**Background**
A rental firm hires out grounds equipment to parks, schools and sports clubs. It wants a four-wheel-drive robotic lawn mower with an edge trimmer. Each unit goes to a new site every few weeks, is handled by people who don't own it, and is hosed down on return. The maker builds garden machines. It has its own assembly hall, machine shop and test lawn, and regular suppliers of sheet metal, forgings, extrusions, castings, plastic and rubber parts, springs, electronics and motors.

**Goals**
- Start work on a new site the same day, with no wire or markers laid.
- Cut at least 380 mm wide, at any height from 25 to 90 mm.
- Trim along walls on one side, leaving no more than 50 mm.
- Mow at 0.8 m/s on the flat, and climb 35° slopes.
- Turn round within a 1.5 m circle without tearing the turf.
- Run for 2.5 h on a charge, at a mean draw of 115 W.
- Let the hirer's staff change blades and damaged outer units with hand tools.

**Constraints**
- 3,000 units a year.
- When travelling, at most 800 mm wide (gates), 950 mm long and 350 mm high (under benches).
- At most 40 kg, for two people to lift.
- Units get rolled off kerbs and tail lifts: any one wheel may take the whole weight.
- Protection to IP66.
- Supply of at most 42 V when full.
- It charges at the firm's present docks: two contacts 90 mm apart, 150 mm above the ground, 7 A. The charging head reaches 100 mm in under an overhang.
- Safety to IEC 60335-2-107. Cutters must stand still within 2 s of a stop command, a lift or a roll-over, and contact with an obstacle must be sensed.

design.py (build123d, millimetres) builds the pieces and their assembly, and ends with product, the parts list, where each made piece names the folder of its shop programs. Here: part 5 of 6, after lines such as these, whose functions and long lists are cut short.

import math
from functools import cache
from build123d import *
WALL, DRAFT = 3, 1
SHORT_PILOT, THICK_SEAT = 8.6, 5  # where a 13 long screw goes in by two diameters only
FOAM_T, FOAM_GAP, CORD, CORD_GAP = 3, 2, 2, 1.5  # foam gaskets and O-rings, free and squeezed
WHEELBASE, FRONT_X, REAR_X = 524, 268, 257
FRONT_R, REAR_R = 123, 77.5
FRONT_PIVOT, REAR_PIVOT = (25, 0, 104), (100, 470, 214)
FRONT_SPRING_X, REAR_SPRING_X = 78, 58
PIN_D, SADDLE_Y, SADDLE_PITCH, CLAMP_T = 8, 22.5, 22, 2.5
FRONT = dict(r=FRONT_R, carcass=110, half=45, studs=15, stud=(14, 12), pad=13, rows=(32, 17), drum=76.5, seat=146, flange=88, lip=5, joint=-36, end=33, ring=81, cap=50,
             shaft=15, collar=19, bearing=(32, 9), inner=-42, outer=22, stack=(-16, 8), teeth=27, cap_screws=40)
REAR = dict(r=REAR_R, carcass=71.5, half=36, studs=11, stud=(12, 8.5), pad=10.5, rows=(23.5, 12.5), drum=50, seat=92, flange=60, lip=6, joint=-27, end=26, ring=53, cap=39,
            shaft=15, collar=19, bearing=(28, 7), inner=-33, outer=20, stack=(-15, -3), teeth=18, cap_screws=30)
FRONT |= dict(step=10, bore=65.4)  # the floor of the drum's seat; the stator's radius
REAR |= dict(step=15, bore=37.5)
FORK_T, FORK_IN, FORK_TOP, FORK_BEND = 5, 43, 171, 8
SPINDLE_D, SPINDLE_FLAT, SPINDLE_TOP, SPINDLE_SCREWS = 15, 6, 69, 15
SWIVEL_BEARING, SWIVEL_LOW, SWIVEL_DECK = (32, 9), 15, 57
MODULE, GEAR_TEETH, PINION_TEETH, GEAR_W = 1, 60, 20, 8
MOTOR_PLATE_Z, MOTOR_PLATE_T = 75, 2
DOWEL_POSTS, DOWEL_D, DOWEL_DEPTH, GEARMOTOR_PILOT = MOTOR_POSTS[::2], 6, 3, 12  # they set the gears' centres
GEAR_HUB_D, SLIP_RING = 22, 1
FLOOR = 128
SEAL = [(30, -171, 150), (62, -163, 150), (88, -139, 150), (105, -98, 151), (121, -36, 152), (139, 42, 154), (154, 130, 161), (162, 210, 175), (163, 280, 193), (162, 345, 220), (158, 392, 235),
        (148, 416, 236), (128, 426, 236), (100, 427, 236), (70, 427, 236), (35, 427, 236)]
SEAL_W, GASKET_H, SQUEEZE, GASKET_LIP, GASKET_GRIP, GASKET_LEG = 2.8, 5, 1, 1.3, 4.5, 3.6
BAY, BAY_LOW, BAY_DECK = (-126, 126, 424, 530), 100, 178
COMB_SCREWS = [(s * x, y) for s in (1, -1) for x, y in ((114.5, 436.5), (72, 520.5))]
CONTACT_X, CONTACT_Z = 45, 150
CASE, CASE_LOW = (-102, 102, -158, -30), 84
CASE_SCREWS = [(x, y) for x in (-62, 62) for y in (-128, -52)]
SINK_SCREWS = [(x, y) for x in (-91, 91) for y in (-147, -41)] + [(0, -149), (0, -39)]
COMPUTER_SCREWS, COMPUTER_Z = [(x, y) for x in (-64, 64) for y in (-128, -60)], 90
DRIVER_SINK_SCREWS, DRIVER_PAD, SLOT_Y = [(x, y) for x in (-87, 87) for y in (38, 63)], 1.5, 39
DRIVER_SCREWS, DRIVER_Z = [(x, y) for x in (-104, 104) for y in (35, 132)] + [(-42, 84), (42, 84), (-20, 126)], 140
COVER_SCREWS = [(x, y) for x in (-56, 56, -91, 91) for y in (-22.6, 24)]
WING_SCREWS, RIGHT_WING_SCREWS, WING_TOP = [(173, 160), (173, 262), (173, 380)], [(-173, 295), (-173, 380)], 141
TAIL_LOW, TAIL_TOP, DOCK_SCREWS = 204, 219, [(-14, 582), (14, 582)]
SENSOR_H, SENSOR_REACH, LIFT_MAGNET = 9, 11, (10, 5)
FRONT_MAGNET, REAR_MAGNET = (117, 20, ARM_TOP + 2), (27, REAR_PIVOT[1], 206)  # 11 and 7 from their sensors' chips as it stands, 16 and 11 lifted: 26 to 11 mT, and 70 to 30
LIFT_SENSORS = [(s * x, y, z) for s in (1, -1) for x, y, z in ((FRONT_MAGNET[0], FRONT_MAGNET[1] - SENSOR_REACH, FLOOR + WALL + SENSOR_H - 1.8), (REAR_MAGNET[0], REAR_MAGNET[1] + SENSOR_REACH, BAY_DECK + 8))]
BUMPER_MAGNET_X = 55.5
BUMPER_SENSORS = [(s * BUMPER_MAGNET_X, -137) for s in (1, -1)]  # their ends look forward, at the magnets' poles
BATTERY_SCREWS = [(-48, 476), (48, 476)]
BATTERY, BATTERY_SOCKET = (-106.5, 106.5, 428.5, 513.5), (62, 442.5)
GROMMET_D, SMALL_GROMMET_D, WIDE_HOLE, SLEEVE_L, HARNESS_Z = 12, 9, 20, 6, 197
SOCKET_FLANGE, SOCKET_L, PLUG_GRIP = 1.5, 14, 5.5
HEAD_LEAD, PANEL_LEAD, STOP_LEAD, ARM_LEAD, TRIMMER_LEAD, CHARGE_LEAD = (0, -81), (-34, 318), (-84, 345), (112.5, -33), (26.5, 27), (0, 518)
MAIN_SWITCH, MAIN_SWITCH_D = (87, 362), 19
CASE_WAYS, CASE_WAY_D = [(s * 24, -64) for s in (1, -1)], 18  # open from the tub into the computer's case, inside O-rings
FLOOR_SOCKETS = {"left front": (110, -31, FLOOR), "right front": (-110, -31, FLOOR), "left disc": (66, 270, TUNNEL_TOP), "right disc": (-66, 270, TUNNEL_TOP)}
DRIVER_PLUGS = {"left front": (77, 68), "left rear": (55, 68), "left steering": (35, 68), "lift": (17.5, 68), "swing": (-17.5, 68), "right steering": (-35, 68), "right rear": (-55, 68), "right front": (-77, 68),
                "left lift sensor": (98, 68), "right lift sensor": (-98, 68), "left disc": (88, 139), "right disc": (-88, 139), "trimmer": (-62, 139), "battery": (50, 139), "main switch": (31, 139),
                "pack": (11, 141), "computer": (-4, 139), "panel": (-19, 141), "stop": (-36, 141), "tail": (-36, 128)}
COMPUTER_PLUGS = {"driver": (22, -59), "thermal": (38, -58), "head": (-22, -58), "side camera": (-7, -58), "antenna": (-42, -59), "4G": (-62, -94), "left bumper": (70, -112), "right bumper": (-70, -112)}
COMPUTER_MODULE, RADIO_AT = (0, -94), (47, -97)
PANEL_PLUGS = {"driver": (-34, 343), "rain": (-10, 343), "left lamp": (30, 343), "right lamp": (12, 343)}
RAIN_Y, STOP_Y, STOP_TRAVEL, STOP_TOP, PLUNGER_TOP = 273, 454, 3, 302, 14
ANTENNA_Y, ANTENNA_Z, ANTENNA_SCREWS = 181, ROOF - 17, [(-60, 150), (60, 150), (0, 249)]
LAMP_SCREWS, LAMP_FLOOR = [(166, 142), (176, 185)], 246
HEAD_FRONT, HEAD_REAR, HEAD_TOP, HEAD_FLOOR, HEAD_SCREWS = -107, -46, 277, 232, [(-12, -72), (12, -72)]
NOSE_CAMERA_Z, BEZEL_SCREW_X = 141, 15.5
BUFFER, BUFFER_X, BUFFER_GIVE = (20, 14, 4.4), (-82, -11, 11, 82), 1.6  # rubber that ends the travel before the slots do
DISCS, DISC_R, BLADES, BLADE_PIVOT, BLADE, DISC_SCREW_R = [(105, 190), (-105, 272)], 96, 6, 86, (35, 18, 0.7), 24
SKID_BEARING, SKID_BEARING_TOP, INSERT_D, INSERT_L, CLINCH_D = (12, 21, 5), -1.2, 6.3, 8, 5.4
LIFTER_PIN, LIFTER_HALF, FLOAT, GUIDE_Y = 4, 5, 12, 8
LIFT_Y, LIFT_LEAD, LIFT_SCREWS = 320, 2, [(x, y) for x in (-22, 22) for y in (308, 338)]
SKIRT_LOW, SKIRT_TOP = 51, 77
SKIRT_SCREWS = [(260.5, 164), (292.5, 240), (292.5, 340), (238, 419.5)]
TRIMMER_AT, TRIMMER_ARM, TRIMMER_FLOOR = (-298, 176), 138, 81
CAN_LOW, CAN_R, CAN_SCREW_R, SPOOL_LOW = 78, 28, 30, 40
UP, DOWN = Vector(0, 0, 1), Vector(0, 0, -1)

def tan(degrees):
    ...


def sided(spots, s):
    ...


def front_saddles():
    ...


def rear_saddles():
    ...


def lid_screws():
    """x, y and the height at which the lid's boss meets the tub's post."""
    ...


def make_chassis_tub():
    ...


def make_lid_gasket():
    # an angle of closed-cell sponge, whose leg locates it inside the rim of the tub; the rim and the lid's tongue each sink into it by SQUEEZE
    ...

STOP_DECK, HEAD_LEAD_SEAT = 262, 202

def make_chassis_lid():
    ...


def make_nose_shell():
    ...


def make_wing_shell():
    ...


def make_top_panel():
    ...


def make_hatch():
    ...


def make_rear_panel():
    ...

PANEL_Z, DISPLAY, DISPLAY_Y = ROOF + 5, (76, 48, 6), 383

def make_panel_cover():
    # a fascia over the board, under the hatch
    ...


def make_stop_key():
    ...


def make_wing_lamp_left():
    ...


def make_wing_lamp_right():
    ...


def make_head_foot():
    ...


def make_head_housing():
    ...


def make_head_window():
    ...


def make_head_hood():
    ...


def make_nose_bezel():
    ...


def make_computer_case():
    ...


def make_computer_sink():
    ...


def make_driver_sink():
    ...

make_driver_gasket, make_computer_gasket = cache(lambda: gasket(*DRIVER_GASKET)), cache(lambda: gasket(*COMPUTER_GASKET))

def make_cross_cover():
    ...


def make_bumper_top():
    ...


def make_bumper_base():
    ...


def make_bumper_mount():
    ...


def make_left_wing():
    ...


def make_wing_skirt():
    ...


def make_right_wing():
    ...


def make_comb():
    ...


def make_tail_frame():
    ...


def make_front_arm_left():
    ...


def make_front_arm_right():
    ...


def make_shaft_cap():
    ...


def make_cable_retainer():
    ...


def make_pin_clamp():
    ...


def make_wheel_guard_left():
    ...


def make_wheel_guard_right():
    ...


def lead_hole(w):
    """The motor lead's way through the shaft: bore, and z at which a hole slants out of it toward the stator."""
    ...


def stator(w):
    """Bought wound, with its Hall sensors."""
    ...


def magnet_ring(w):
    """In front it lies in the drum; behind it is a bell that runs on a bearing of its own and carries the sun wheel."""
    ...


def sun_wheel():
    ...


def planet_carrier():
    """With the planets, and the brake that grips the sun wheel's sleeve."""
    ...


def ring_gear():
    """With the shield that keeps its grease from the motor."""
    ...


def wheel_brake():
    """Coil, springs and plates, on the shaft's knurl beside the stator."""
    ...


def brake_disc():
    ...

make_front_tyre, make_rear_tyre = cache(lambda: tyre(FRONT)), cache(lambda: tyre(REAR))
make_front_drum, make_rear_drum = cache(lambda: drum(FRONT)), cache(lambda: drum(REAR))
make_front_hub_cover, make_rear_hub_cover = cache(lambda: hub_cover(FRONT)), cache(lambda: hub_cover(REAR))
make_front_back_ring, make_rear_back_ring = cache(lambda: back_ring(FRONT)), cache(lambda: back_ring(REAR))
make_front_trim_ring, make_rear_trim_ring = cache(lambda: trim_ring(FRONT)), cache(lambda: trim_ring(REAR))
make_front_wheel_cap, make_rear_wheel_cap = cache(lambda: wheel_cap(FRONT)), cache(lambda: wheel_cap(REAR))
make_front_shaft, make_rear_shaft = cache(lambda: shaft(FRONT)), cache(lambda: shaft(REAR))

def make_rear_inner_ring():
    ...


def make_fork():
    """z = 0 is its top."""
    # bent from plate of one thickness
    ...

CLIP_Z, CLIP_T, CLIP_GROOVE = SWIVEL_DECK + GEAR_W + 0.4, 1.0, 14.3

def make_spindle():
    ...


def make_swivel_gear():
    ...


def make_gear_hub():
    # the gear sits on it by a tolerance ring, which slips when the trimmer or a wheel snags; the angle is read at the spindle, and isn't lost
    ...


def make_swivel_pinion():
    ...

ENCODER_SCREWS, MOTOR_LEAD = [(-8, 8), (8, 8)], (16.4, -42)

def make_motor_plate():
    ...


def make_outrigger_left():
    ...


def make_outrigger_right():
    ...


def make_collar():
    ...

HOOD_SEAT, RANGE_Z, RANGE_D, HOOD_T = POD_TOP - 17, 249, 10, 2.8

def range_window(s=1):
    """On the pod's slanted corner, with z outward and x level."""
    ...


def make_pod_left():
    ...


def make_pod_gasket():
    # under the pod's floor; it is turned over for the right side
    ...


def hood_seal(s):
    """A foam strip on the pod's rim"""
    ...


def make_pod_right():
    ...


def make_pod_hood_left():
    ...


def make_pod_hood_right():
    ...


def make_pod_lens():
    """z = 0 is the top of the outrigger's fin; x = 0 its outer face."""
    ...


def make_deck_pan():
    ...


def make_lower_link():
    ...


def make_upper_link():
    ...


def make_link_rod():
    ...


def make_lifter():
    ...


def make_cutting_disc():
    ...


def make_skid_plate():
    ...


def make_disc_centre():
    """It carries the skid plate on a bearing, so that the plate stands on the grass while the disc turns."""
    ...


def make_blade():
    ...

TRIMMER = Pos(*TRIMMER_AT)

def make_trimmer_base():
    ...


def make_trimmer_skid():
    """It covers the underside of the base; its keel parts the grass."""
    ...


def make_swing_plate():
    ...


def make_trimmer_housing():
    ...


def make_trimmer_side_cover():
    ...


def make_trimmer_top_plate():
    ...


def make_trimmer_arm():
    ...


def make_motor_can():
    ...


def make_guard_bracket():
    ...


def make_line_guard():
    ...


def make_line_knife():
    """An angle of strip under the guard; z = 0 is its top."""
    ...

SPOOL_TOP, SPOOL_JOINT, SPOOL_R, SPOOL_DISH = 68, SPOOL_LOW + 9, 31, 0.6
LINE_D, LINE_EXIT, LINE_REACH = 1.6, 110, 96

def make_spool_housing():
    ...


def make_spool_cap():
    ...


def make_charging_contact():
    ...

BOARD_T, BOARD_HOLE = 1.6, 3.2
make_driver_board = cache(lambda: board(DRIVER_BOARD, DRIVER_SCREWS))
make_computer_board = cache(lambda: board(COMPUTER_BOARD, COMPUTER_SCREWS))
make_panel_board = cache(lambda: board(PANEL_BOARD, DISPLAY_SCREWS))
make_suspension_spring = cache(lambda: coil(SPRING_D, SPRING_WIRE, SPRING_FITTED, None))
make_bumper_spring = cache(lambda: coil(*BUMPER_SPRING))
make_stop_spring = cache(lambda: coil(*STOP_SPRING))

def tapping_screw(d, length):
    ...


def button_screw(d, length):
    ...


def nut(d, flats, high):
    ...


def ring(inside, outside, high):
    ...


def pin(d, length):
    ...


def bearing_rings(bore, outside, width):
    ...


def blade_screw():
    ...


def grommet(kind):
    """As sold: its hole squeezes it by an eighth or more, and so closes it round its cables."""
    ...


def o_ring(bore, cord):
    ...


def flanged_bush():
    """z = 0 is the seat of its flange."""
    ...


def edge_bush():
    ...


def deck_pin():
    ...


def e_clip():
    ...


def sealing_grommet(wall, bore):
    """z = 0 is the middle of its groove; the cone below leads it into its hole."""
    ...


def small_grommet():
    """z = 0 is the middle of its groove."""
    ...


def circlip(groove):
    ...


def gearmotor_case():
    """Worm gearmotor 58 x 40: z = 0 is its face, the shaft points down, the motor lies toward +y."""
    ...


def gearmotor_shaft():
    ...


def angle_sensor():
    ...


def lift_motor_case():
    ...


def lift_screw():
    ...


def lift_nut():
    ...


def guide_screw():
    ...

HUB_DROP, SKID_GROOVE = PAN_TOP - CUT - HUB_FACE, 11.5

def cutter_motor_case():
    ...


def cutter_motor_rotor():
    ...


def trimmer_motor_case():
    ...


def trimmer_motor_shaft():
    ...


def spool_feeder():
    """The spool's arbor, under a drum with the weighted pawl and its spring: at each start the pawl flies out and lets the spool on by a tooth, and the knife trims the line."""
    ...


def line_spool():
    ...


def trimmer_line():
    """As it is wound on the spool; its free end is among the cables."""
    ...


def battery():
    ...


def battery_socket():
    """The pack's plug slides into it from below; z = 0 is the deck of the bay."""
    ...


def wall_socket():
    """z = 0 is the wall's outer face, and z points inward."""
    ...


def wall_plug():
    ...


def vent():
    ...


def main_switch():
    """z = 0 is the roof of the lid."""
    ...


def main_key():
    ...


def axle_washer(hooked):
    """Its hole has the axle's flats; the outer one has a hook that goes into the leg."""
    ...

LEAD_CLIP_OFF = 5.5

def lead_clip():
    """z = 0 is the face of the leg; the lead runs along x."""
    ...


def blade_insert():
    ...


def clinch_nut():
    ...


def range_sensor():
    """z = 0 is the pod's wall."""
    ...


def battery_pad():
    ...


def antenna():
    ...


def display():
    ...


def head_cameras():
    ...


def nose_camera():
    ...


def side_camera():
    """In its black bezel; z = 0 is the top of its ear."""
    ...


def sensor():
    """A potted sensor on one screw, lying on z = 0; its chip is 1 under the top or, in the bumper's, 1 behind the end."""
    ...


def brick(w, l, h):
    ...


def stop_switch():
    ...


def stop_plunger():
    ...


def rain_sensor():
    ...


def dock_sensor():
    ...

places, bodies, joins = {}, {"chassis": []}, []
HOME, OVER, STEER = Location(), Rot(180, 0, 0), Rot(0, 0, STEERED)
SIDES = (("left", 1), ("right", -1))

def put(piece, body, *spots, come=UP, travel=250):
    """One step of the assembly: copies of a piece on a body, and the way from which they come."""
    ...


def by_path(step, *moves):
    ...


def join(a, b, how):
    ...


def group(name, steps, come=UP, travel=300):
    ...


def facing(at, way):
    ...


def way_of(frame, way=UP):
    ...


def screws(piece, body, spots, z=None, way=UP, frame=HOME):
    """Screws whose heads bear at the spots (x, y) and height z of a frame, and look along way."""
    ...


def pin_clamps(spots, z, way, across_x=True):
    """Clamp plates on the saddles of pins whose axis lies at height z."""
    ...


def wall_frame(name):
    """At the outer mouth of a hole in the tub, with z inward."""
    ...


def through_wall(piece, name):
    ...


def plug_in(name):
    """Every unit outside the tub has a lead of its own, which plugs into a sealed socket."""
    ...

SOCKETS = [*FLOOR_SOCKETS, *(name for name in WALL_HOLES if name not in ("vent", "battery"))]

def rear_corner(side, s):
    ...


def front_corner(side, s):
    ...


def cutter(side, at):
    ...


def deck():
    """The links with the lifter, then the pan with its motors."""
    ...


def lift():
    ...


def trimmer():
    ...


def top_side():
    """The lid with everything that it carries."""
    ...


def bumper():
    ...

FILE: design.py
def assemble():
    tub, case, bezel = put("Tub", "chassis"), put("Computer case", "chassis"), put("Nose bezel", "chassis")
    driver_sink, computer_sink, battery_pack = put("Driver sink", "chassis"), put("Computer sink", "chassis"), put("Battery", "chassis")
    contacts = [facing((s * CONTACT_X, BAY[3] - (CONTACT_Z - FLOOR) * tan(DRAFT), CONTACT_Z), (0, 1, tan(DRAFT))) for s in (1, -1)]
    bumper_sensors = [Pos(x, y, FLOOR - WALL - 6) * OVER * Rot(0, 0, 90) for x, y in BUMPER_SENSORS]
    lift_sensors = [Pos(x, y, z + 2) * OVER * Rot(0, 0, -90) if y < BAY[2] else Pos(x, y, z) * Rot(0, 0, -90) for x, y, z in LIFT_SENSORS]
    battery_way = wall_frame("battery")
    return [tub, *(step for name in SOCKETS for step in through_wall("Socket", name)), *through_wall("Vent", "vent"), join(put("Grommet 2x3", "chassis", Pos(*CHARGE_LEAD, BAY_DECK - WALL), travel=30), tub, "snap"),
            put("Battery socket", "chassis", Pos(*BATTERY_SOCKET, BAY_DECK), travel=40), put("Battery socket nut", "chassis", Pos(*BATTERY_SOCKET, BAY_DECK - WALL) * OVER, come=DOWN, travel=40),
            join(put("Grommet 10", "chassis", battery_way * Pos(0, 0, 0.3), come=way_of(battery_way), travel=8), tub, "snap"),
            put("Charging contact", "chassis", *contacts, come=way_of(contacts[0]), travel=30), put("Contact nut", "chassis", *(c * Pos(0, 0, -7.65) for c in contacts), come=way_of(contacts[0], DOWN), travel=20),
            *group("nose camera", [bezel, join(put("Thermal camera", "chassis", come=(0, -1, 0), travel=40), bezel, "glue"),
                                   put("Bezel O-ring", "chassis", facing((0, SEAL[0][1] - 0.65, NOSE_CAMERA_Z), (0, 1, 0)), come=(0, 1, 0), travel=20)], (0, -1, 0), 60),
            put("Sealing screw 2.9x9.5", "chassis", *(facing((s * BEZEL_SCREW_X, SEAL[0][1] + SEAL_W + 0.1, NOSE_CAMERA_Z), (0, 1, 0)) for s in (1, -1)), come=(0, 1, 0), travel=22),
            *group("driver sink", [driver_sink, join(put("Driver pad", "chassis", Pos(0, SLOT_Y, DRIVER_Z - DRIVER_PAD), travel=20), driver_sink, "glue"),
                                   put("Driver gasket", "chassis", Pos(0, SLOT_Y, FLOOR - (FOAM_T - FOAM_GAP) / 2), travel=30)], DOWN, 60),
            screws("Screw 3.9x13", "chassis", DRIVER_SINK_SCREWS, FLOOR - THICK_SEAT, DOWN),
            put("Driver board", "chassis", Pos(0, 0, DRIVER_Z), travel=120), screws("Screw 2.9x9.5", "chassis", DRIVER_SCREWS, DRIVER_Z + BOARD_T),
            put("Hall sensor", "chassis", *lift_sensors, travel=120), screws("Screw 2.9x9.5", "chassis", [(x, y, z + 2) for x, y, z in LIFT_SENSORS]), *lift(),
            put("Left wing", "chassis", come=(1, 0, 0), travel=200), screws("Screw 3.9x13", "chassis", WING_SCREWS, FLOOR + WALL - THICK_SEAT, DOWN),
            put("Wing skirt", "chassis", come=DOWN, travel=40), screws("Screw 2.9x13", "chassis", SKIRT_SCREWS, SKIRT_TOP - WALL, DOWN),
            put("Right wing", "chassis", come=(-1, 0, 0), travel=150), screws("Screw 3.9x13", "chassis", RIGHT_WING_SCREWS, FLOOR + WALL - THICK_SEAT, DOWN),
            *(put(f"Rear spring {side}", "chassis", Pos(s * REAR_SPRING_X, REAR_PIVOT[1], BAY_DECK), travel=80) for side, s in SIDES),
            *rear_corner("left", 1), *rear_corner("right", -1), *pin_clamps(rear_saddles(), REAR_PIVOT[2], 1),
            *(plug_in(name) for name in ("left rear", "right rear", "left steering", "right steering")), by_path(plug_in("tail"), (0, 16, 0.16), (0, 0, 80)),
            put("Lid gasket", "chassis", travel=150), *group("top", top_side(), UP, 300),
            screws("Screw 3.9x13", "chassis", [(x, y, z - WALL) for x, y, z in lid_screws()], way=DOWN) | {"travel": 200}, *trimmer(),
            *group("computer case", [case, put("Bumper sensor", "chassis", *bumper_sensors, come=DOWN, travel=60), screws("Screw 2.9x9.5", "chassis", BUMPER_SENSORS, FLOOR - WALL - 8, DOWN),
                                     put("Case O-ring", "chassis", *(Pos(x, y, FLOOR - CORD_GAP / 2) for x, y in CASE_WAYS), travel=20)], DOWN, 100),
            screws("Sealing screw 3.9x13", "chassis", CASE_SCREWS, FLOOR - WALL, DOWN),
            *group("computer", [computer_sink, put("Computer gasket", "chassis", Pos(0, 0, CASE_LOW - (FOAM_T - FOAM_GAP) / 2), travel=30), join(put("Computer pad", "chassis", Pos(0, -94, COMPUTER_Z - 1), travel=20), computer_sink, "glue"),
                                put("Computer board", "chassis", Pos(0, 0, COMPUTER_Z), travel=20), screws("Screw 2.9x6.5", "chassis", COMPUTER_SCREWS, COMPUTER_Z + BOARD_T)], DOWN, 60),
            screws("Sealing screw 3.9x13", "chassis", SINK_SCREWS, CASE_LOW - WALL, DOWN),
            *front_corner("left", 1), *front_corner("right", -1), *pin_clamps(front_saddles(), FRONT_PIVOT[2], -1),
            put("Cross cover", "chassis", come=DOWN, travel=80), screws("Screw 3.9x13", "chassis", COVER_SCREWS, FLOOR - WALL, DOWN), *deck(),
            *group("battery", [battery_pack, join(put("Battery pad", "chassis", Pos(0, 0, BAY_DECK - WALL - 4), travel=20), battery_pack, "glue")], DOWN, 150),
            put("Comb", "chassis", come=DOWN, travel=60), screws("Screw 3.9x13", "chassis", COMB_SCREWS, BAY_LOW - THICK_SEAT, DOWN), screws("Screw M4x8", "chassis", BATTERY_SCREWS, BAY_LOW - WALL, DOWN),
            *(step for (side, _), at in zip(SIDES, DISCS) for step in cutter(side, at)), *bumper()]


# Harness

def lead(d, *way):
    """A cable round its corners, bent to 3.2 diameters; a body's name holds for the corners after it."""
    corners, body = [], "chassis"
    for item in way:
        if isinstance(item, str):
            body = item
        else:
            corners.append((body, Vector(item)))
    runs = [(b - a).normalized() for (_, a), (_, b) in zip(corners, corners[1:])]
    points = [(*corners[0], runs[0])]
    for (body, p), a, b in zip(corners[1:], runs, runs[1:]):
        reach = max(3.2 * d * tan(a.get_angle(b) / 2), d / 2)
        points += [(body, p - a * reach, a), (body, p + b * reach, b)]
    points.append((*corners[-1], runs[-1]))
    return {"d": d, "finish": "black rubber", "through": [[body, [round(v, 1) for v in p], [round(v, 3) for v in run]] for body, p, run in points]}


def down_to(plug, board_z, high):
    return (*plug, high), (*plug, board_z + BOARD_T)


def harness():
    driver = lambda name, high=180: down_to(DRIVER_PLUGS[name], DRIVER_Z, high)
    computer = lambda name: down_to(COMPUTER_PLUGS[name], COMPUTER_Z, 104)
    panel = lambda name, run=20: [(PANEL_PLUGS[name][0], PANEL_PLUGS[name][1] - v, PANEL_Z + BOARD_T + d) for v, d in ((run, 2.4), (1, 1.2))]
    along = lambda name, depth, x=0: (wall_frame(name) * Pos(0, 0, depth)).position + Vector(x, 0, 0)
    to_plug = lambda name, run=18, x=0: [along(name, -SOCKET_FLANGE - PLUG_GRIP - v, x) for v in (run, 0)]
    from_socket = lambda name, run=18: [along(name, SOCKET_L + v) for v in (0, run)]
    into_case = lambda s, x, y, high, low=116: [(s * CASE_WAYS[0][0] + x, CASE_WAYS[0][1] + y, up) for up in (high, low)]
    z, plate_top, leads = HARNESS_Z, MOTOR_PLATE_Z + MOTOR_PLATE_T, []
    for (side, s), disc in zip(SIDES, ((88, 213, 92), (-90, 248, 92))):
        here = lambda *spots: sided(spots, s)
        front, rear, clip = FRONT_X + lead_hole(FRONT)[1], lead_hole(REAR)[1], -FORK_IN - FORK_T - LEAD_CLIP_OFF
        on_fork = lambda *spots: [(Pos(s * REAR_X, WHEELBASE) * STEER * Pos(p)).position for p in here(*spots)]
        (hole_x, hole_y, _), (coil_x, coil_y, _) = FLOOR_SOCKETS["left front"], FLOOR_SOCKETS["left disc"]
        pod = lambda x, y, up: (s * (REAR_X - x), WHEELBASE + y, FORK_TOP + up)
        coil_corners = [(coil_x - 33 * (k % 4 < 2), coil_y - 34 * (k % 4 in (0, 3)), 99 + 10 * k) for k in range(7)]
        leads += [lead(5, f"{side} front arm", *here((front + 12, 0, FRONT_R + 12), (front, 0, FRONT_R), (175.4, 0, FRONT_R), (178, -36, 110), (152, -58, 107), (120, -60, 100), (hole_x + 2.6, hole_y - 1.6, 100)),
                       "chassis", to_plug(f"{side} front")[1]),
                  lead(5, from_socket(f"{side} front")[0], *here((hole_x - 1.7, hole_y + 0.9, 168)), *driver(f"{side} front")),
                  # up the fork's leg to its clip, then in a free bow of 240 where full lock takes 200
                  lead(5, f"{side} fork", *on_fork((rear + 12, 12, REAR_R), (rear, 0, REAR_R), (-80, 0, REAR_R), (-80, 0, 106), (clip, 0, 132), (clip, 0, 180)),
                       "chassis", *here((184, 592, 179), (140, 588, 187)), *to_plug(f"{side} rear", 40)),
                  lead(5, *from_socket(f"{side} rear"), *here((104, 170, z + 2)), *driver(f"{side} rear", 195)),
                  lead(3.5, f"{side} outrigger", pod(*MOTOR_LEAD, plate_top), pod(*MOTOR_LEAD, 24), pod(30, -20, 25), pod(66, -20, 26), "chassis", *to_plug(f"{side} steering", 24)),
                  lead(3.5, *from_socket(f"{side} steering", 13), *here((114, 170, z + 8)), *driver(f"{side} steering", 200)),
                  # a turn and a half, 230 long, where the lowest cut takes 140
                  lead(5, "deck", disc, *here(*coil_corners[:3]), "chassis", *here(*coil_corners[3:]), to_plug(f"{side} disc")[1]),
                  lead(5, *from_socket(f"{side} disc", 20), *driver(f"{side} disc", 212)),
                  lead(1.5, f"{side} outrigger", pod(4, -6, MOTOR_PLATE_Z - 0.8), pod(18, -20, 70), pod(18, -42, 70), pod(18, -42, plate_top)),
                  lead(1.5, f"{side} outrigger", *(range_window(s).offset(v).origin for v in (-12, -20)), pod(-20, -44, RANGE_Z - FORK_TOP + 5)),
                  lead(2, *here((*FRONT_MAGNET[:2], LIFT_SENSORS[0][2] + 2), (116, 23, 158)), *driver(f"{side} lift sensor", 165)),
                  lead(2, *here((REAR_MAGNET[0] - 6, REAR_MAGNET[1], 190), (9, REAR_MAGNET[1], 192), (9, 448 + s * 1.2, z + 2.5)), *to_plug("tail", 13.6 + s * 1.2, s * 2.2)),
                  lead(2, *here((BUMPER_MAGNET_X + 6, BUMPER_SENSORS[0][1] - SENSOR_REACH, 113.5), (72, -145, 110)), *computer(f"{side} bumper")),
                  lead(3, *here((CONTACT_X - 2.5, CHARGE_LEAD[1], CONTACT_Z), (1.9, CHARGE_LEAD[1], CONTACT_Z), (1.9, CHARGE_LEAD[1], z - 3)), (s * 1.9, 446 + s * 1.9, z - 3), (BATTERY_SOCKET[0] - 9.5, 445 + s * 1.9, z - 3)),
                  lead(1.5, *here((173, 168, LAMP_FLOOR + 6), (166, 192, 267), (158, 225, 268), (140, 275, 273), (112, 318, 273), (62, 318, 274)), *panel(f"{side} lamp", 14))]
    (tx, ty), (stop_x, stop_y) = TRIMMER_AT, STOP_LEAD
    in_trimmer = lambda *spots: [(tx + x, ty + y, up) for x, y, up in spots]
    splice, aerial = (TRIMMER_LEAD[0], 50, 170), lambda x: [(x, ANTENNA_Y - 42, ANTENNA_Z - BOARD_T), (x, ANTENNA_Y - 42, 238)]
    head = TRIMMER * Pos(0, TRIMMER_ARM, SPOOL_JOINT + 1.5) * Rot(0, 0, LINE_EXIT)
    return [*leads,
            lead(10, (BATTERY_SOCKET[0], BATTERY_SOCKET[1] - 10.5, z), (BATTERY_SOCKET[0], 375, z), (88, 300, z + 4), (76, 205, 211), *driver("battery", 213)),
            lead(3, (DRIVER_PLUGS["battery"][0] - 5, DRIVER_PLUGS["battery"][1], 158), (31, 128, 160), *driver("pack", 160)),
            lead(9, (MAIN_SWITCH[0], MAIN_SWITCH[1] - MAIN_SWITCH_D / 2, 243), (MAIN_SWITCH[0], 320, 243), (50, 230, 240), *driver("main switch", 236)),
            lead(3.5, (8, LIFT_Y - 15, 243), (14, 215, 240), *driver("lift", 200)),
            lead(2, (0, 575.5, TAIL_TOP + 0.5), (0, 562, TAIL_TOP + 7), (0, 520, 205), (-6, 449, 202), *to_plug("tail", 13)),
            lead(2.5, *from_socket("tail"), (-84, 300, z + 3), (-80, 230, 205), *driver("tail", 200)),
            lead(4, from_socket("trimmer")[0] + Vector(0, -1.8, 0), (-122, 185.5, 141), (-85, 170, 172), *driver("trimmer", 176)),
            lead(3, from_socket("trimmer")[0] + Vector(0, 2.2, 0), (-118, 190, 141), (-75, 180, 170), *driver("swing")),
            # it lies in a loop in the base, whose length stays the same as the trimmer swings
            lead(5, *to_plug("trimmer")[::-1], *in_trimmer((42.5, 5, 141), (42.5, 5, 90), (41, 74, 90), (2, 74, 92), (2, 42, 94)), "trimmer", *in_trimmer((*TRIMMER_LEAD, 122), (*TRIMMER_LEAD, splice[2]), splice)),
            lead(4, "trimmer", *in_trimmer(splice, (26, 67, 167), (0, 77, 164), (0, 77, 198.5), (0, TRIMMER_ARM, 198.5), (0, TRIMMER_ARM, CAN_LOW + 62))),
            lead(2, "trimmer", *in_trimmer(splice, (20, 56, splice[2]))),
            lead(1.5, "trimmer", *in_trimmer(*((-x, -y, TRIMMER_FLOOR + up) for x, y, up in ((4, -6, MOTOR_PLATE_Z - 0.8), (18, -20, 70), (18, -42, 70), (18, -42, plate_top))))),
            lead(LINE_D, "trimmer head", *((head * Pos(r, 0)).position for r in (21, LINE_REACH))) | {"finish": "#f0682a plastic"},
            lead(4, *driver("computer", 185)[::-1], *into_case(1, -2, 3, 175), *computer("driver")),
            lead(3, (0, SEAL[0][1] - 2.8, NOSE_CAMERA_Z), (0, -145, NOSE_CAMERA_Z), *into_case(1, 3, -2, 148, 114), *computer("thermal")),
            lead(4, (0, HEAD_FRONT + 14, 256), (0, HEAD_LEAD[1] + 1.5, 256), (0, HEAD_LEAD[1] - 0.4, 180), *into_case(-1, 2, -3, 152), *computer("head")),
            lead(3, *aerial(0), (-10, 90, 232), *into_case(-1, -3, 2, 170, 114), *computer("antenna")),
            lead(1.8, *aerial(-4), (-14, 90, 232), *into_case(-1, -4, -3, 166, 112), *computer("4G")),
            lead(1.8, *aerial(4), (10, 90, 232), *into_case(1, 3, 3, 170, 112), *down_to(RADIO_AT, COMPUTER_Z + 3, 104)),
            lead(3, (-176, 367, 266), (-150, 372, 273), (-96, 380, 273), (stop_x - 1.9, stop_y, 282.5), (stop_x - 1.9, stop_y, 240), (-44, 150, 228), *into_case(-1, 3, 4, 174, 114), *computer("side camera")),
            lead(4, (*PANEL_PLUGS["driver"], PANEL_Z + BOARD_T + 2), (PANEL_LEAD[0], PANEL_LEAD[1] - 3, 283.2), (PANEL_LEAD[0], PANEL_LEAD[1] + 4, 245), (-30, 215, 238), *driver("panel", 205)),
            lead(3, (0, STOP_Y - 6, STOP_DECK + 6), (-8, 432, 274), (-68, 423, 275), (-68, 385, 278), (stop_x + 1.9, stop_y, 282.5), (stop_x + 1.9, stop_y, 234), (-58, 215, 222), *driver("stop", 205)),
            lead(1.5, (0, RAIN_Y, 282.5), (0, RAIN_Y, 275), (-4, 305, 275), *panel("rain"))]


if __name__ == "__main__":
    order = assemble()
    assembly = Compound(children=[
        *[at * make_chassis_tub() for at in places["Tub"]],  # Tub
        *[at * make_chassis_lid() for at in places["Lid"]],  # Lid
        *[at * make_lid_gasket() for at in places["Lid gasket"]],  # Lid gasket
        *[at * make_nose_shell() for at in places["Nose shell"]],  # Nose shell
        *[at * make_wing_shell() for at in places["Wing shell"]],  # Wing shell
        *[at * make_top_panel() for at in places["Top panel"]],  # Top panel
        *[at * make_hatch() for at in places["Hatch"]],  # Hatch
        *[at * make_rear_panel() for at in places["Rear panel"]],  # Rear panel
        *[at * make_panel_cover() for at in places["Panel cover"]],  # Panel cover
        *[at * make_stop_key() for at in places["Stop key"]],  # Stop key
        *[at * make_wing_lamp_left() for at in places["Wing lamp left"]],  # Wing lamp left
        *[at * make_wing_lamp_right() for at in places["Wing lamp right"]],  # Wing lamp right
        *[at * make_head_foot() for at in places["Head foot"]],  # Head foot
        *[at * make_head_housing() for at in places["Head housing"]],  # Head housing
        *[at * make_head_window() for at in places["Head window"]],  # Head window
        *[at * make_head_hood() for at in places["Head hood"]],  # Head hood
        *[at * make_nose_bezel() for at in places["Nose bezel"]],  # Nose bezel
        *[at * make_computer_case() for at in places["Computer case"]],  # Computer case
        *[at * make_computer_sink() for at in places["Computer sink"]],  # Computer sink
        *[at * make_driver_sink() for at in places["Driver sink"]],  # Driver sink
        *[at * make_computer_gasket() for at in places["Computer gasket"]],  # Computer gasket
        *[at * make_driver_gasket() for at in places["Driver gasket"]],  # Driver gasket
        *[at * make_cross_cover() for at in places["Cross cover"]],  # Cross cover
        *[at * make_bumper_top() for at in places["Bumper top"]],  # Bumper top
        *[at * make_bumper_base() for at in places["Bumper base"]],  # Bumper base
        *[at * make_bumper_mount() for at in places["Bumper mount"]],  # Bumper mount
        *[at * make_left_wing() for at in places["Left wing"]],  # Left wing
        *[at * make_wing_skirt() for at in places["Wing skirt"]],  # Wing skirt
        *[at * make_right_wing() for at in places["Right wing"]],  # Right wing
        *[at * make_comb() for at in places["Comb"]],  # Comb
        *[at * make_tail_frame() for at in places["Tail frame"]],  # Tail frame
        *[at * make_front_arm_left() for at in places["Front arm left"]],  # Front arm left
        *[at * make_front_arm_right() for at in places["Front arm right"]],  # Front arm right
        *[at * make_shaft_cap() for at in places["Shaft cap"]],  # Shaft cap
        *[at * make_cable_retainer() for at in places["Cable retainer"]],  # Cable retainer
        *[at * make_pin_clamp() for at in places["Pin clamp"]],  # Pin clamp
        *[at * make_wheel_guard_left() for at in places["Wheel guard left"]],  # Wheel guard left
        *[at * make_wheel_guard_right() for at in places["Wheel guard right"]],  # Wheel guard right
        *[at * make_front_tyre() for at in places["Front tyre"]],  # Front tyre
        *[at * make_front_drum() for at in places["Front drum"]],  # Front drum
        *[at * make_front_hub_cover() for at in places["Front hub cover"]],  # Front hub cover
        *[at * make_front_back_ring() for at in places["Front back ring"]],  # Front back ring
        *[at * make_front_trim_ring() for at in places["Front trim ring"]],  # Front trim ring
        *[at * make_front_wheel_cap() for at in places["Front wheel cap"]],  # Front wheel cap
        *[at * make_front_shaft() for at in places["Front shaft"]],  # Front shaft
        *[at * make_rear_tyre() for at in places["Rear tyre"]],  # Rear tyre
        *[at * make_rear_drum() for at in places["Rear drum"]],  # Rear drum
        *[at * make_rear_hub_cover() for at in places["Rear hub cover"]],  # Rear hub cover
        *[at * make_rear_back_ring() for at in places["Rear back ring"]],  # Rear back ring
        *[at * make_rear_trim_ring() for at in places["Rear trim ring"]],  # Rear trim ring
        *[at * make_rear_wheel_cap() for at in places["Rear wheel cap"]],  # Rear wheel cap
        *[at * make_rear_shaft() for at in places["Rear shaft"]],  # Rear shaft
        *[at * make_rear_inner_ring() for at in places["Rear inner ring"]],  # Rear inner ring
        *[at * make_fork() for at in places["Fork"]],  # Fork
        *[at * make_spindle() for at in places["Spindle"]],  # Spindle
        *[at * make_swivel_gear() for at in places["Swivel gear"]],  # Swivel gear
        *[at * make_gear_hub() for at in places["Gear hub"]],  # Gear hub
        *[at * make_swivel_pinion() for at in places["Swivel pinion"]],  # Swivel pinion
        *[at * make_motor_plate() for at in places["Motor plate"]],  # Motor plate
        *[at * make_outrigger_left() for at in places["Outrigger left"]],  # Outrigger left
        *[at * make_outrigger_right() for at in places["Outrigger right"]],  # Outrigger right
        *[at * make_collar() for at in places["Collar"]],  # Collar
        *[at * make_pod_left() for at in places["Pod left"]],  # Pod left
        *[at * make_pod_right() for at in places["Pod right"]],  # Pod right
        *[at * make_pod_gasket() for at in places["Pod gasket"]],  # Pod gasket
        *[at * make_pod_hood_left() for at in places["Pod hood left"]],  # Pod hood left
        *[at * make_pod_hood_right() for at in places["Pod hood right"]],  # Pod hood right
        *[at * make_pod_lens() for at in places["Pod lens"]],  # Pod lens
        *[at * make_deck_pan() for at in places["Deck pan"]],  # Deck pan
        *[at * make_lower_link() for at in places["Lower link"]],  # Lower link
        *[at * make_upper_link() for at in places["Upper link"]],  # Upper link
        *[at * make_link_rod() for at in places["Link rod"]],  # Link rod
        *[at * make_lifter() for at in places["Lifter"]],  # Lifter
        *[at * make_cutting_disc() for at in places["Cutting disc"]],  # Cutting disc

        *[at * make_skid_plate() for at in places["Skid plate"]],  # Skid plate
        *[at * make_disc_centre() for at in places["Disc centre"]],  # Disc centre
        *[at * make_blade() for at in places["Blade"]],  # Blade
        *[at * make_trimmer_base() for at in places["Trimmer base"]],  # Trimmer base
        *[at * make_swing_plate() for at in places["Swing plate"]],  # Swing plate
        *[at * make_trimmer_housing() for at in places["Trimmer housing"]],  # Trimmer housing
        *[at * make_trimmer_side_cover() for at in places["Trimmer side cover"]],  # Trimmer side cover
        *[at * make_trimmer_top_plate() for at in places["Trimmer top plate"]],  # Trimmer top plate
        *[at * make_trimmer_arm() for at in places["Trimmer arm"]],  # Trimmer arm
        *[at * make_motor_can() for at in places["Motor can"]],  # Motor can
        *[at * make_line_guard() for at in places["Line guard"]],  # Line guard
        *[at * make_guard_bracket() for at in places["Guard bracket"]],  # Guard bracket
        *[at * make_trimmer_skid() for at in places["Trimmer skid"]],  # Trimmer skid
        *[at * make_line_knife() for at in places["Line knife"]],  # Line knife
        *[at * make_spool_housing() for at in places["Spool housing"]],  # Spool housing
        *[at * make_spool_cap() for at in places["Spool cap"]],  # Spool cap
        *[at * make_charging_contact() for at in places["Charging contact"]],  # Charging contact
        *[at * make_driver_board() for at in places["Driver board"]],  # Driver board
        *[at * make_computer_board() for at in places["Computer board"]],  # Computer board
        *[at * make_panel_board() for at in places["Panel board"]],  # Panel board
        *[at * make_suspension_spring() for at in places["Front spring left"]],  # Front spring left
        *[at * make_suspension_spring() for at in places["Front spring right"]],  # Front spring right
        *[at * make_suspension_spring() for at in places["Rear spring left"]],  # Rear spring left
        *[at * make_suspension_spring() for at in places["Rear spring right"]],  # Rear spring right
        *[at * make_bumper_spring() for at in places["Bumper spring"]],  # Bumper spring
        *[at * make_stop_spring() for at in places["Stop spring"]],  # Stop spring
        *[at * tapping_screw(3.9, 13) for at in places["Screw 3.9x13"]],  # Screw 3.9x13
        *[at * tapping_screw(3.9, 16) for at in places["Screw 3.9x16"]],  # Screw 3.9x16
        *[at * tapping_screw(2.9, 6.5) for at in places["Screw 2.9x6.5"]],  # Screw 2.9x6.5
        *[at * tapping_screw(2.9, 9.5) for at in places["Screw 2.9x9.5"]],  # Screw 2.9x9.5
        *[at * tapping_screw(2.9, 13) for at in places["Screw 2.9x13"]],  # Screw 2.9x13
        *[at * button_screw(2.5, 4) for at in places["Screw M2.5x4"]],  # Screw M2.5x4
        *[at * button_screw(3, 5) for at in places["Screw M3x5"]],  # Screw M3x5
        *[at * button_screw(4, 6) for at in places["Screw M4x6"]],  # Screw M4x6
        *[at * button_screw(4, 8) for at in places["Screw M4x8"]],  # Screw M4x8
        *[at * button_screw(4, 12) for at in places["Screw M4x12"]],  # Screw M4x12
        *[at * button_screw(4, 16) for at in places["Screw M4x16"]],  # Screw M4x16
        *[at * button_screw(5, 8) for at in places["Screw M5x8"]],  # Screw M5x8
        *[at * button_screw(5, 10) for at in places["Screw M5x10"]],  # Screw M5x10
        *[at * nut(12, 18, 10.8) for at in places["Axle nut"]],  # Axle nut
        *[at * axle_washer(False) for at in places["Axle washer"]],  # Axle washer
        *[at * axle_washer(True) for at in places["Torque washer"]],  # Torque washer
        *[at * lead_clip() for at in places["Lead clip"]],  # Lead clip
        *[at * nut(5, 8, 4.7) for at in places["Contact nut"]],  # Contact nut
        *[at * ring(3.2, 7, 0.5) for at in places["Key washer"]],  # Key washer
        *[at * pin(PIN_D, 55) for at in places["Pivot pin"]],  # Pivot pin
        *[at * pin(PIN_D, 70) for at in places["Link pin"]],  # Link pin
        *[at * pin(3, 10) for at in places["Hatch pin"]],  # Hatch pin
        *[at * pin(6, 2.5) for at in places["Sensor magnet"]],  # Sensor magnet
        *[at * pin(8, 3) for at in places["Bumper magnet"]],  # Bumper magnet
        *[at * pin(*LIFT_MAGNET) for at in places["Lift magnet"]],  # Lift magnet
        *[at * bearing_rings(15, 32, 9)[0] for at in places["Bearing 6002 inner"]],  # Bearing 6002 inner
        *[at * bearing_rings(15, 32, 9)[1] for at in places["Bearing 6002 outer"]],  # Bearing 6002 outer
        *[at * bearing_rings(15, 28, 7)[0] for at in places["Bearing 6902 inner"]],  # Bearing 6902 inner
        *[at * bearing_rings(15, 28, 7)[1] for at in places["Bearing 6902 outer"]],  # Bearing 6902 outer
        *[at * bearing_rings(*SKID_BEARING)[0] for at in places["Bearing 6801 inner"]],  # Bearing 6801 inner
        *[at * bearing_rings(*SKID_BEARING)[1] for at in places["Bearing 6801 outer"]],  # Bearing 6801 outer
        *[at * flanged_bush() for at in places["Pivot bush"]],  # Pivot bush
        *[at * ring(14.5, 23, 4.8) for at in places["Wheel seal"]],  # Wheel seal
        *[at * ring(SPINDLE_D + 0.1, 18, SWIVEL_DECK - SWIVEL_LOW - 2 * SWIVEL_BEARING[1]) for at in places["Bearing spacer"]],  # Bearing spacer
        *[at * circlip(CLIP_GROOVE) for at in places["Spindle circlip"]],  # Spindle circlip
        *[at * circlip(SKID_GROOVE) for at in places["Skid circlip"]],  # Skid circlip
        *[at * pin(SKID_BEARING[1] + 0.1, 1.4) for at in places["Centre plug"]],  # Centre plug
        *[at * pin(8.7, 3) for at in places["Spool plug"]],  # Spool plug
        *[at * clinch_nut() for at in places["Clinch nut"]],  # Clinch nut
        *[at * ring(GEAR_HUB_D - 0.04, GEAR_HUB_D + 2 * SLIP_RING + 0.04, GEAR_W - 1) for at in places["Slip ring"]],  # Slip ring
        *[at * ring(4.3, DOWEL_D + 0.02, DOWEL_DEPTH + 1.7) for at in places["Hollow dowel"]],  # Hollow dowel
        *[at * grommet("4") for at in places["Grommet 4"]],  # Grommet 4
        *[at * grommet("2x3") for at in places["Grommet 2x3"]],  # Grommet 2x3
        *[at * grommet("10") for at in places["Grommet 10"]],  # Grommet 10
        *[at * wall_socket() for at in places["Socket"]],  # Socket
        *[at * nut(GROMMET_D, 14, 2.5) for at in places["Socket nut"]],  # Socket nut
        *[at * wall_plug() for at in places["Plug"]],  # Plug
        *[at * vent() for at in places["Vent"]],  # Vent
        *[at * battery_socket() for at in places["Battery socket"]],  # Battery socket
        *[at * nut(WIDE_HOLE - 2, 21, 2.5) for at in places["Battery socket nut"]],  # Battery socket nut
        *[at * main_switch() for at in places["Main switch"]],  # Main switch
        *[at * main_key() for at in places["Main key"]],  # Main key
        *[at * nut(MAIN_SWITCH_D, 22, 3) for at in places["Main switch nut"]],  # Main switch nut
        *[at * edge_bush() for at in places["Edge bush"]],  # Edge bush
        *[at * ring(5, 7.04, SLEEVE_L) for at in places["Front lead sleeve"]],  # Front lead sleeve
        *[at * ring(5, 7.04, SLEEVE_L) for at in places["Rear lead sleeve"]],  # Rear lead sleeve
        *[at * o_ring(150, CORD) for at in places["Front hub O-ring"]],  # Front hub O-ring
        *[at * o_ring(96, CORD) for at in places["Rear hub O-ring"]],  # Rear hub O-ring
        *[at * o_ring(20, CORD) for at in places["Case O-ring"]],  # Case O-ring
        *[at * o_ring(14, CORD) for at in places["Lift O-ring"]],  # Lift O-ring
        *[at * o_ring(7, 1.5) for at in places["Bezel O-ring"]],  # Bezel O-ring
        *[at * tapping_screw(3.9, 13) for at in places["Sealing screw 3.9x13"]],  # Sealing screw 3.9x13
        *[at * tapping_screw(2.9, 9.5) for at in places["Sealing screw 2.9x9.5"]],  # Sealing screw 2.9x9.5
        *[at * deck_pin() for at in places["Deck pin"]],  # Deck pin
        *[at * e_clip() for at in places["E-clip"]],  # E-clip
        *[at * pin(6, 2.5) for at in places["Hatch magnet"]],  # Hatch magnet
        *[at * small_grommet() for at in places["Small grommet"]],  # Small grommet
        *[at * sealing_grommet(4, 3.5) for at in places["Pod grommet"]],  # Pod grommet
        *[at * sealing_grommet(WALL, 4) for at in places["Trimmer grommet"]],  # Trimmer grommet
        *[at * hood_seal(1) for at in places["Hood seal left"]],  # Hood seal left
        *[at * hood_seal(-1) for at in places["Hood seal right"]],  # Hood seal right
        *[at * brick(*BUFFER) for at in places["Buffer"]],  # Buffer
        *[at * blade_screw() for at in places["Blade screw"]],  # Blade screw
        *[at * blade_insert() for at in places["Blade insert"]],  # Blade insert
        *[at * stator(FRONT) for at in places["Front stator"]],  # Front stator
        *[at * magnet_ring(FRONT) for at in places["Front magnet ring"]],  # Front magnet ring
        *[at * wheel_brake() for at in places["Wheel brake"]],  # Wheel brake
        *[at * brake_disc() for at in places["Brake disc"]],  # Brake disc
        *[at * stator(REAR) for at in places["Rear stator"]],  # Rear stator
        *[at * magnet_ring(REAR) for at in places["Rear magnet ring"]],  # Rear magnet ring
        *[at * sun_wheel() for at in places["Sun wheel"]],  # Sun wheel
        *[at * planet_carrier() for at in places["Planet carrier"]],  # Planet carrier
        *[at * ring_gear() for at in places["Ring gear"]],  # Ring gear
        *[at * gearmotor_case() for at in places["Gearmotor"]],  # Gearmotor
        *[at * gearmotor_shaft() for at in places["Gearmotor shaft"]],  # Gearmotor shaft
        *[at * angle_sensor() for at in places["Angle sensor"]],  # Angle sensor
        *[at * lift_motor_case() for at in places["Lift motor"]],  # Lift motor
        *[at * lift_screw() for at in places["Lift screw"]],  # Lift screw
        *[at * lift_nut() for at in places["Lift nut"]],  # Lift nut
        *[at * cutter_motor_case() for at in places["Cutting motor"]],  # Cutting motor
        *[at * cutter_motor_rotor() for at in places["Cutting motor hub"]],  # Cutting motor hub
        *[at * trimmer_motor_case() for at in places["Trimmer motor"]],  # Trimmer motor
        *[at * trimmer_motor_shaft() for at in places["Trimmer motor shaft"]],  # Trimmer motor shaft
        *[at * trimmer_line() for at in places["Trimmer line"]],  # Trimmer line
        *[at * spool_feeder() for at in places["Spool feeder"]],  # Spool feeder
        *[at * line_spool() for at in places["Line spool"]],  # Line spool
        *[at * battery() for at in places["Battery"]],  # Battery
        *[at * battery_pad() for at in places["Battery pad"]],  # Battery pad
        *[at * brick(144, 5.5, DRIVER_PAD) for at in places["Driver pad"]],  # Driver pad
        *[at * brick(34, 38, 1) for at in places["Computer pad"]],  # Computer pad
        *[at * antenna() for at in places["Antenna"]],  # Antenna
        *[at * display() for at in places["Display"]],  # Display
        *[at * head_cameras() for at in places["Head cameras"]],  # Head cameras
        *[at * nose_camera() for at in places["Thermal camera"]],  # Thermal camera
        *[at * side_camera() for at in places["Side camera"]],  # Side camera
        *[at * range_sensor() for at in places["Range sensor"]],  # Range sensor
        *[at * sensor() for at in places["Hall sensor"]],  # Hall sensor
        *[at * sensor() for at in places["Bumper sensor"]],  # Bumper sensor
        *[at * dock_sensor() for at in places["Dock sensor"]],  # Dock sensor
        *[at * stop_switch() for at in places["Stop switch"]],  # Stop switch
        *[at * stop_plunger() for at in places["Stop plunger"]],  # Stop plunger
        *[at * rain_sensor() for at in places["Rain sensor"]],  # Rain sensor
        *[at * brick(10, 20, 4) for at in places["Lamp LED"]],  # Lamp LED
        *[at * pin(LIFTER_PIN, 14) for at in places["Lifter pin"]],  # Lifter pin
        *[at * guide_screw() for at in places["Guide screw"]],  # Guide screw
    ])

    pieces = {
        "Tub": {"folder": "tub", "material": "PP-GF30", "finish": "#232427 plastic"},
        "Lid": {"folder": "lid", "material": "PP-GF30", "finish": "#232427 plastic"},
        "Lid gasket": {"folder": "lid_gasket", "material": "foam", "finish": "grey rubber"},
        "Nose shell": {"folder": "nose_shell", "material": "ASA", "finish": "#b4a59f paint"},
        "Wing shell": {"folder": "wing_shell", "material": "ASA", "finish": "#b4a59f paint"},
        "Top panel": {"folder": "top_panel", "material": "ASA", "finish": "#2a2b2e paint"},
        "Hatch": {"folder": "hatch", "material": "ASA", "finish": "#2a2b2e paint"},
        "Rear panel": {"folder": "rear_panel", "material": "ASA", "finish": "#2a2b2e paint"},
        "Panel cover": {"folder": "panel_cover", "material": "ASA", "finish": "#232427 plastic"},
        "Stop key": {"folder": "stop_key", "material": "ASA", "finish": "#e23a2c plastic"},
        "Wing lamp left": {"folder": "wing_lamp_left", "material": "PC", "finish": "#b9bcb8 plastic"},
        "Wing lamp right": {"folder": "wing_lamp_right", "material": "PC", "finish": "#b9bcb8 plastic"},
        "Head foot": {"folder": "head_foot", "material": "ASA", "finish": "#0c0c0e plastic"},
        "Head housing": {"folder": "head_housing", "material": "ASA", "finish": "#4a4b4f plastic"},
        "Head window": {"folder": "head_window", "material": "ASA", "finish": "#2e2f32 plastic"},
        "Head hood": {"folder": "head_hood", "material": "ASA", "finish": "#4a4b4f plastic"},
        "Nose bezel": {"folder": "nose_bezel", "material": "ASA", "finish": "#232427 plastic"},
        "Computer case": {"folder": "computer_case", "material": "PP-GF30", "finish": "#232427 plastic"},
        "Computer sink": {"folder": "computer_sink", "material": "aluminium A380", "finish": "aluminium"},
        "Driver sink": {"folder": "driver_sink", "material": "aluminium A380", "finish": "aluminium"},
        "Computer gasket": {"folder": "computer_gasket", "material": "foam", "finish": "black rubber"},
        "Driver gasket": {"folder": "driver_gasket", "material": "foam", "finish": "black rubber"},
        "Cross cover": {"folder": "cross_cover", "material": "PP-GF30", "finish": "#232427 plastic"},
        "Bumper top": {"folder": "bumper_top", "material": "ASA", "finish": "#37383b plastic"},
        "Bumper base": {"folder": "bumper_base", "material": "ASA", "finish": "#37383b plastic"},
        "Bumper mount": {"folder": "bumper_mount", "material": "PA6", "finish": "#232427 plastic"},
        "Left wing": {"folder": "left_wing", "material": "PP", "finish": "#232427 plastic"},
        "Wing skirt": {"folder": "wing_skirt", "material": "PP", "finish": "#f0682a plastic"},
        "Right wing": {"folder": "right_wing", "material": "PP", "finish": "#232427 plastic"},
        "Comb": {"folder": "comb", "material": "PP-GF30", "finish": "#232427 plastic"},
        "Tail frame": {"folder": "tail_frame", "material": "PP-GF30", "finish": "#232427 plastic"},
        "Front arm left": {"folder": "front_arm_left", "material": "aluminium A380", "finish": "aluminium"},
        "Front arm right": {"folder": "front_arm_right", "material": "aluminium A380", "finish": "aluminium"},
        "Shaft cap": {"folder": "shaft_cap", "material": "aluminium A380", "finish": "aluminium"},
        "Cable retainer": {"folder": "cable_retainer", "material": "PA6", "finish": "#232427 plastic"},
        "Pin clamp": {"folder": "pin_clamp", "material": "stainless steel 304", "finish": "stainless steel"},
        "Wheel guard left": {"folder": "wheel_guard_left", "material": "PP-GF30", "finish": "#3a3c44 plastic"},
        "Wheel guard right": {"folder": "wheel_guard_right", "material": "PP-GF30", "finish": "#3a3c44 plastic"},
        "Front tyre": {"folder": "front_tyre", "material": "rubber NR", "finish": "black rubber"},
        "Front drum": {"folder": "front_drum", "material": "aluminium A380", "finish": "black paint"},
        "Front hub cover": {"folder": "front_hub_cover", "material": "aluminium A380", "finish": "black paint"},
        "Front back ring": {"folder": "front_back_ring", "material": "ASA", "finish": "#232427 plastic"},
        "Front trim ring": {"folder": "front_trim_ring", "material": "ASA", "finish": "#f0682a plastic"},
        "Front wheel cap": {"folder": "front_wheel_cap", "material": "ASA", "finish": "#232427 plastic"},
        "Front shaft": {"folder": "front_shaft", "material": "stainless steel XM-19", "finish": "stainless steel"},
        "Rear tyre": {"folder": "rear_tyre", "material": "rubber NR", "finish": "black rubber"},
        "Rear drum": {"folder": "rear_drum", "material": "aluminium A380", "finish": "black paint"},
        "Rear hub cover": {"folder": "rear_hub_cover", "material": "aluminium A380", "finish": "black paint"},
        "Rear back ring": {"folder": "rear_back_ring", "material": "ASA", "finish": "#232427 plastic"},
        "Rear trim ring": {"folder": "rear_trim_ring", "material": "ASA", "finish": "#f0682a plastic"},
        "Rear wheel cap": {"folder": "rear_wheel_cap", "material": "ASA", "finish": "#232427 plastic"},
        "Rear shaft": {"folder": "rear_shaft", "material": "stainless steel 303", "finish": "stainless steel"},
        "Rear inner ring": {"folder": "rear_inner_ring", "material": "ASA", "finish": "#f0682a plastic"},
        "Fork": {"folder": "fork", "material": "aluminium 5052-H32", "finish": "aluminium"},
        "Spindle": {"folder": "spindle", "material": "stainless steel XM-19", "finish": "stainless steel"},
        "Swivel gear": {"folder": "swivel_gear", "material": "sintered steel", "finish": "steel"},
        "Gear hub": {"folder": "gear_hub", "material": "sintered steel", "finish": "steel"},
        "Swivel pinion": {"folder": "swivel_pinion", "material": "sintered steel", "finish": "steel"},
        "Motor plate": {"folder": "motor_plate", "material": "galvanised steel DX51D", "finish": "zinc steel"},
        "Outrigger left": {"folder": "outrigger_left", "material": "aluminium A380", "finish": "#c6c8cb paint"},
        "Outrigger right": {"folder": "outrigger_right", "material": "aluminium A380", "finish": "#c6c8cb paint"},
        "Collar": {"folder": "collar", "material": "ASA", "finish": "#232427 plastic"},
        "Pod left": {"folder": "pod_left", "material": "ASA", "finish": "#232427 plastic"},
        "Pod right": {"folder": "pod_right", "material": "ASA", "finish": "#232427 plastic"},
        "Pod gasket": {"folder": "pod_gasket", "material": "foam", "finish": "black rubber"},
        "Pod hood left": {"folder": "pod_hood_left", "material": "ASA", "finish": "#323336 plastic"},
        "Pod hood right": {"folder": "pod_hood_right", "material": "ASA", "finish": "#323336 plastic"},
        "Pod lens": {"folder": "pod_lens", "material": "PC", "finish": "#c8452c plastic"},
        "Deck pan": {"folder": "deck_pan", "material": "PP-GF30", "finish": "#232427 plastic"},
        "Lower link": {"folder": "lower_link", "material": "PA6-GF30", "finish": "#232427 plastic"},
        "Upper link": {"folder": "upper_link", "material": "PA6-GF30", "finish": "#232427 plastic"},
        "Link rod": {"folder": "link_rod", "material": "stainless steel 304", "finish": "stainless steel"},
        "Lifter": {"folder": "lifter", "material": "aluminium A380", "finish": "aluminium"},
        "Cutting disc": {"folder": "cutting_disc", "material": "PA6-GF30", "finish": "#232427 plastic"},
        "Skid plate": {"folder": "skid_plate", "material": "aluminium 5052-H32", "finish": "aluminium"},
        "Disc centre": {"folder": "disc_centre", "material": "PA6-GF30", "finish": "#232427 plastic"},
        "Blade": {"folder": "blade", "material": "stainless steel 420", "finish": "stainless steel"},
        "Trimmer base": {"folder": "trimmer_base", "material": "aluminium A380", "finish": "black paint"},
        "Swing plate": {"folder": "swing_plate", "material": "aluminium A380", "finish": "aluminium"},
        "Trimmer housing": {"folder": "trimmer_housing", "material": "aluminium A380", "finish": "#c6c8cb paint"},
        "Trimmer side cover": {"folder": "trimmer_side_cover", "material": "ASA", "finish": "#c6c8cb paint"},
        "Trimmer top plate": {"folder": "trimmer_top_plate", "material": "ASA", "finish": "#3a3b3e plastic"},
        "Trimmer arm": {"folder": "trimmer_arm", "material": "aluminium A380", "finish": "#c6c8cb paint"},
        "Motor can": {"folder": "motor_can", "material": "aluminium A380", "finish": "#c6c8cb paint"},
        "Trimmer skid": {"folder": "trimmer_skid", "material": "PP-GF30", "finish": "#232427 plastic"},
        "Guard bracket": {"folder": "guard_bracket", "material": "aluminium 5052-H32", "finish": "aluminium"},
        "Line guard": {"folder": "line_guard", "material": "PA6-GF30", "finish": "#232427 plastic"},
        "Line knife": {"folder": "line_knife", "material": "stainless steel 420", "finish": "stainless steel"},
        "Spool housing": {"folder": "spool_housing", "material": "PA6-GF30", "finish": "#232427 plastic"},
        "Spool cap": {"folder": "spool_cap", "material": "PA6", "finish": "#f0682a plastic"},
        "Charging contact": {"folder": "charging_contact", "material": "brass C360", "finish": "nickel", "threads": [{"male": True, "d": 5, "pitch": 0.8, "from": [0, 0, -2], "to": [0, 0, -14]}]},
        "Driver board": {"folder": "driver_board", "material": "FR4", "finish": "green"},
        "Computer board": {"folder": "computer_board", "material": "FR4", "finish": "green"},
        "Panel board": {"folder": "panel_board", "material": "FR4", "finish": "green"},
        "Front spring left": {"folder": "front_spring_left", "material": "spring steel", "finish": "steel"},
        "Front spring right": {"folder": "front_spring_right", "material": "spring steel", "finish": "steel"},
        "Rear spring left": {"folder": "rear_spring_left", "material": "spring steel", "finish": "steel"},
        "Rear spring right": {"folder": "rear_spring_right", "material": "spring steel", "finish": "steel"},
        "Bumper spring": {"folder": "bumper_spring", "material": "stainless steel 304", "finish": "stainless steel"},
        "Stop spring": {"folder": "stop_spring", "material": "stainless steel 304", "finish": "stainless steel"},
        "Screw 3.9x13": {"bought": "TAPPING 3.9x13"},
        "Screw 3.9x16": {"bought": "TAPPING 3.9x16"},
        "Screw 2.9x6.5": {"bought": "TAPPING 2.9x6.5"},
        "Screw 2.9x9.5": {"bought": "TAPPING 2.9x9.5"},
        "Screw 2.9x13": {"bought": "TAPPING 2.9x13"},
        "Screw M2.5x4": {"bought": "ISO7380 M2.5x4"},
        "Screw M3x5": {"bought": "ISO7380 M3x5"},
        "Screw M4x6": {"bought": "ISO7380 M4x6"},
        "Screw M4x8": {"bought": "ISO7380 M4x8"},
        "Screw M4x12": {"bought": "ISO7380 M4x12"},
        "Screw M4x16": {"bought": "ISO7380 M4x16"},
        "Screw M5x8": {"bought": "ISO7380 M5x8"},
        "Screw M5x10": {"bought": "ISO7380 M5x10"},
        "Axle nut": {"bought": "ISO4032 M12"},
        "Axle washer": {"bought": "hub motor axle washer for a 12 mm axle with 10 mm flats, 23 x 2, A2", "finish": "stainless steel", "material": "stainless steel 304", "grams": 4.8},
        "Torque washer": {"bought": "hub motor torque washer with a hook, for a 12 mm axle with 10 mm flats, A2", "finish": "stainless steel", "material": "stainless steel 304", "grams": 6},
        "Lead clip": {"bought": "fir-tree push-mount cable clip for a 5 mm cable and a 5.2 mm hole", "finish": "black plastic", "material": "PA6", "grams": 0.6},
        "Contact nut": {"bought": "ISO4032 M5"},
        "Key washer": {"bought": "ISO7089 M3"},
        "Pivot pin": {"bought": "ISO2338 8x55"},
        "Link pin": {"bought": "ISO2338 8x70"},
        "Hatch pin": {"bought": "half-length grooved pin ISO 8741 3 x 10, A2", "finish": "stainless steel", "material": "stainless steel 304", "grams": 0.6},
        "Sensor magnet": {"bought": "diametrically magnetised disc magnet 6 x 2.5, NdFeB N35H, for on-axis angle sensors", "finish": "nickel", "material": "mild steel S235", "grams": 0.5},
        "Bumper magnet": {"bought": "MAGNET 8x3"},
        "Lift magnet": {"bought": "MAGNET 10x5"},
        "Bearing 6002 inner": {"bought": "sealed ball bearing 6002-2RS, 15 x 32 x 9", "finish": "steel", "material": "bearing steel 100Cr6", "grams": 10},
        "Bearing 6002 outer": {"bought": "sealed ball bearing 6002-2RS, 15 x 32 x 9", "finish": "steel", "material": "bearing steel 100Cr6", "grams": 20},
        "Bearing 6902 inner": {"bought": "sealed ball bearing 6902-2RS, 15 x 28 x 7", "finish": "steel", "material": "bearing steel 100Cr6", "grams": 5},
        "Bearing 6902 outer": {"bought": "sealed ball bearing 6902-2RS, 15 x 28 x 7", "finish": "steel", "material": "bearing steel 100Cr6", "grams": 11},
        "Bearing 6801 inner": {"bought": "sealed ball bearing 6801-2RS, 12 x 21 x 5", "finish": "steel", "material": "bearing steel 100Cr6", "grams": 2},
        "Bearing 6801 outer": {"bought": "sealed ball bearing 6801-2RS, 12 x 21 x 5", "finish": "steel", "material": "bearing steel 100Cr6", "grams": 4},
        "Pivot bush": {"bought": "flanged plain bush 8 x 10 x 7.5, flange 15, plastic", "finish": "dark grey plastic", "material": "filled pa6 with solid lubricant", "grams": 0.45},
        "Wheel seal": {"bought": "V-ring shaft seal VA-14, NBR", "finish": "black rubber", "material": "rubber NBR", "grams": 1.5},
        "Bearing spacer": {"bought": "bearing spacer sleeve 15 x 18 x 24, aluminium", "finish": "aluminium", "material": "aluminium 6061-T6", "grams": 4.9},
        "Spindle circlip": {"bought": "shaft circlip DIN 471 15 x 1, groove 14.3 x 1.1", "finish": "blackened spring steel", "material": "spring steel", "grams": 0.7},
        "Skid circlip": {"bought": "shaft circlip DIN 471 12 x 1, groove 11.5 x 1.1", "finish": "blackened spring steel", "material": "spring steel", "grams": 0.5},
        "Spool plug": {"bought": "push-in cap for an 8.5 mm bore, LDPE", "finish": "#f0682a plastic", "material": "LDPE", "grams": 0.2},
        "Centre plug": {"bought": "push-in cap for a 21 mm bore, LDPE", "finish": "#232427 plastic", "material": "LDPE", "grams": 0.5},
        "Clinch nut": {"bought": "self-clinching nut M4 for a 5.4 mm hole in 1.5 mm sheet, stainless", "finish": "stainless steel", "material": "stainless steel 303", "grams": 0.7, "threads": [{"male": False, "d": 4, "pitch": 0.7, "from": [0, 0, -1.4], "to": [0, 0, 2]}]},
        "Slip ring": {"bought": "tolerance ring 22 x 24 x 7, torque limiting, slips at 8 N m", "finish": "stainless steel", "material": "stainless spring steel 301", "grams": 1.2},
        "Hollow dowel": {"bought": "hollow dowel 6 x 4.3, for an M4 screw", "finish": "steel", "material": "steel C45", "grams": 0.5},
        "Grommet 4": {"bought": "slit sealing grommet, EPDM, 12 mm hole, 3 mm panel, for a 4 mm cable", "finish": "black rubber", "material": "rubber", "grams": 1, "flexible": True},
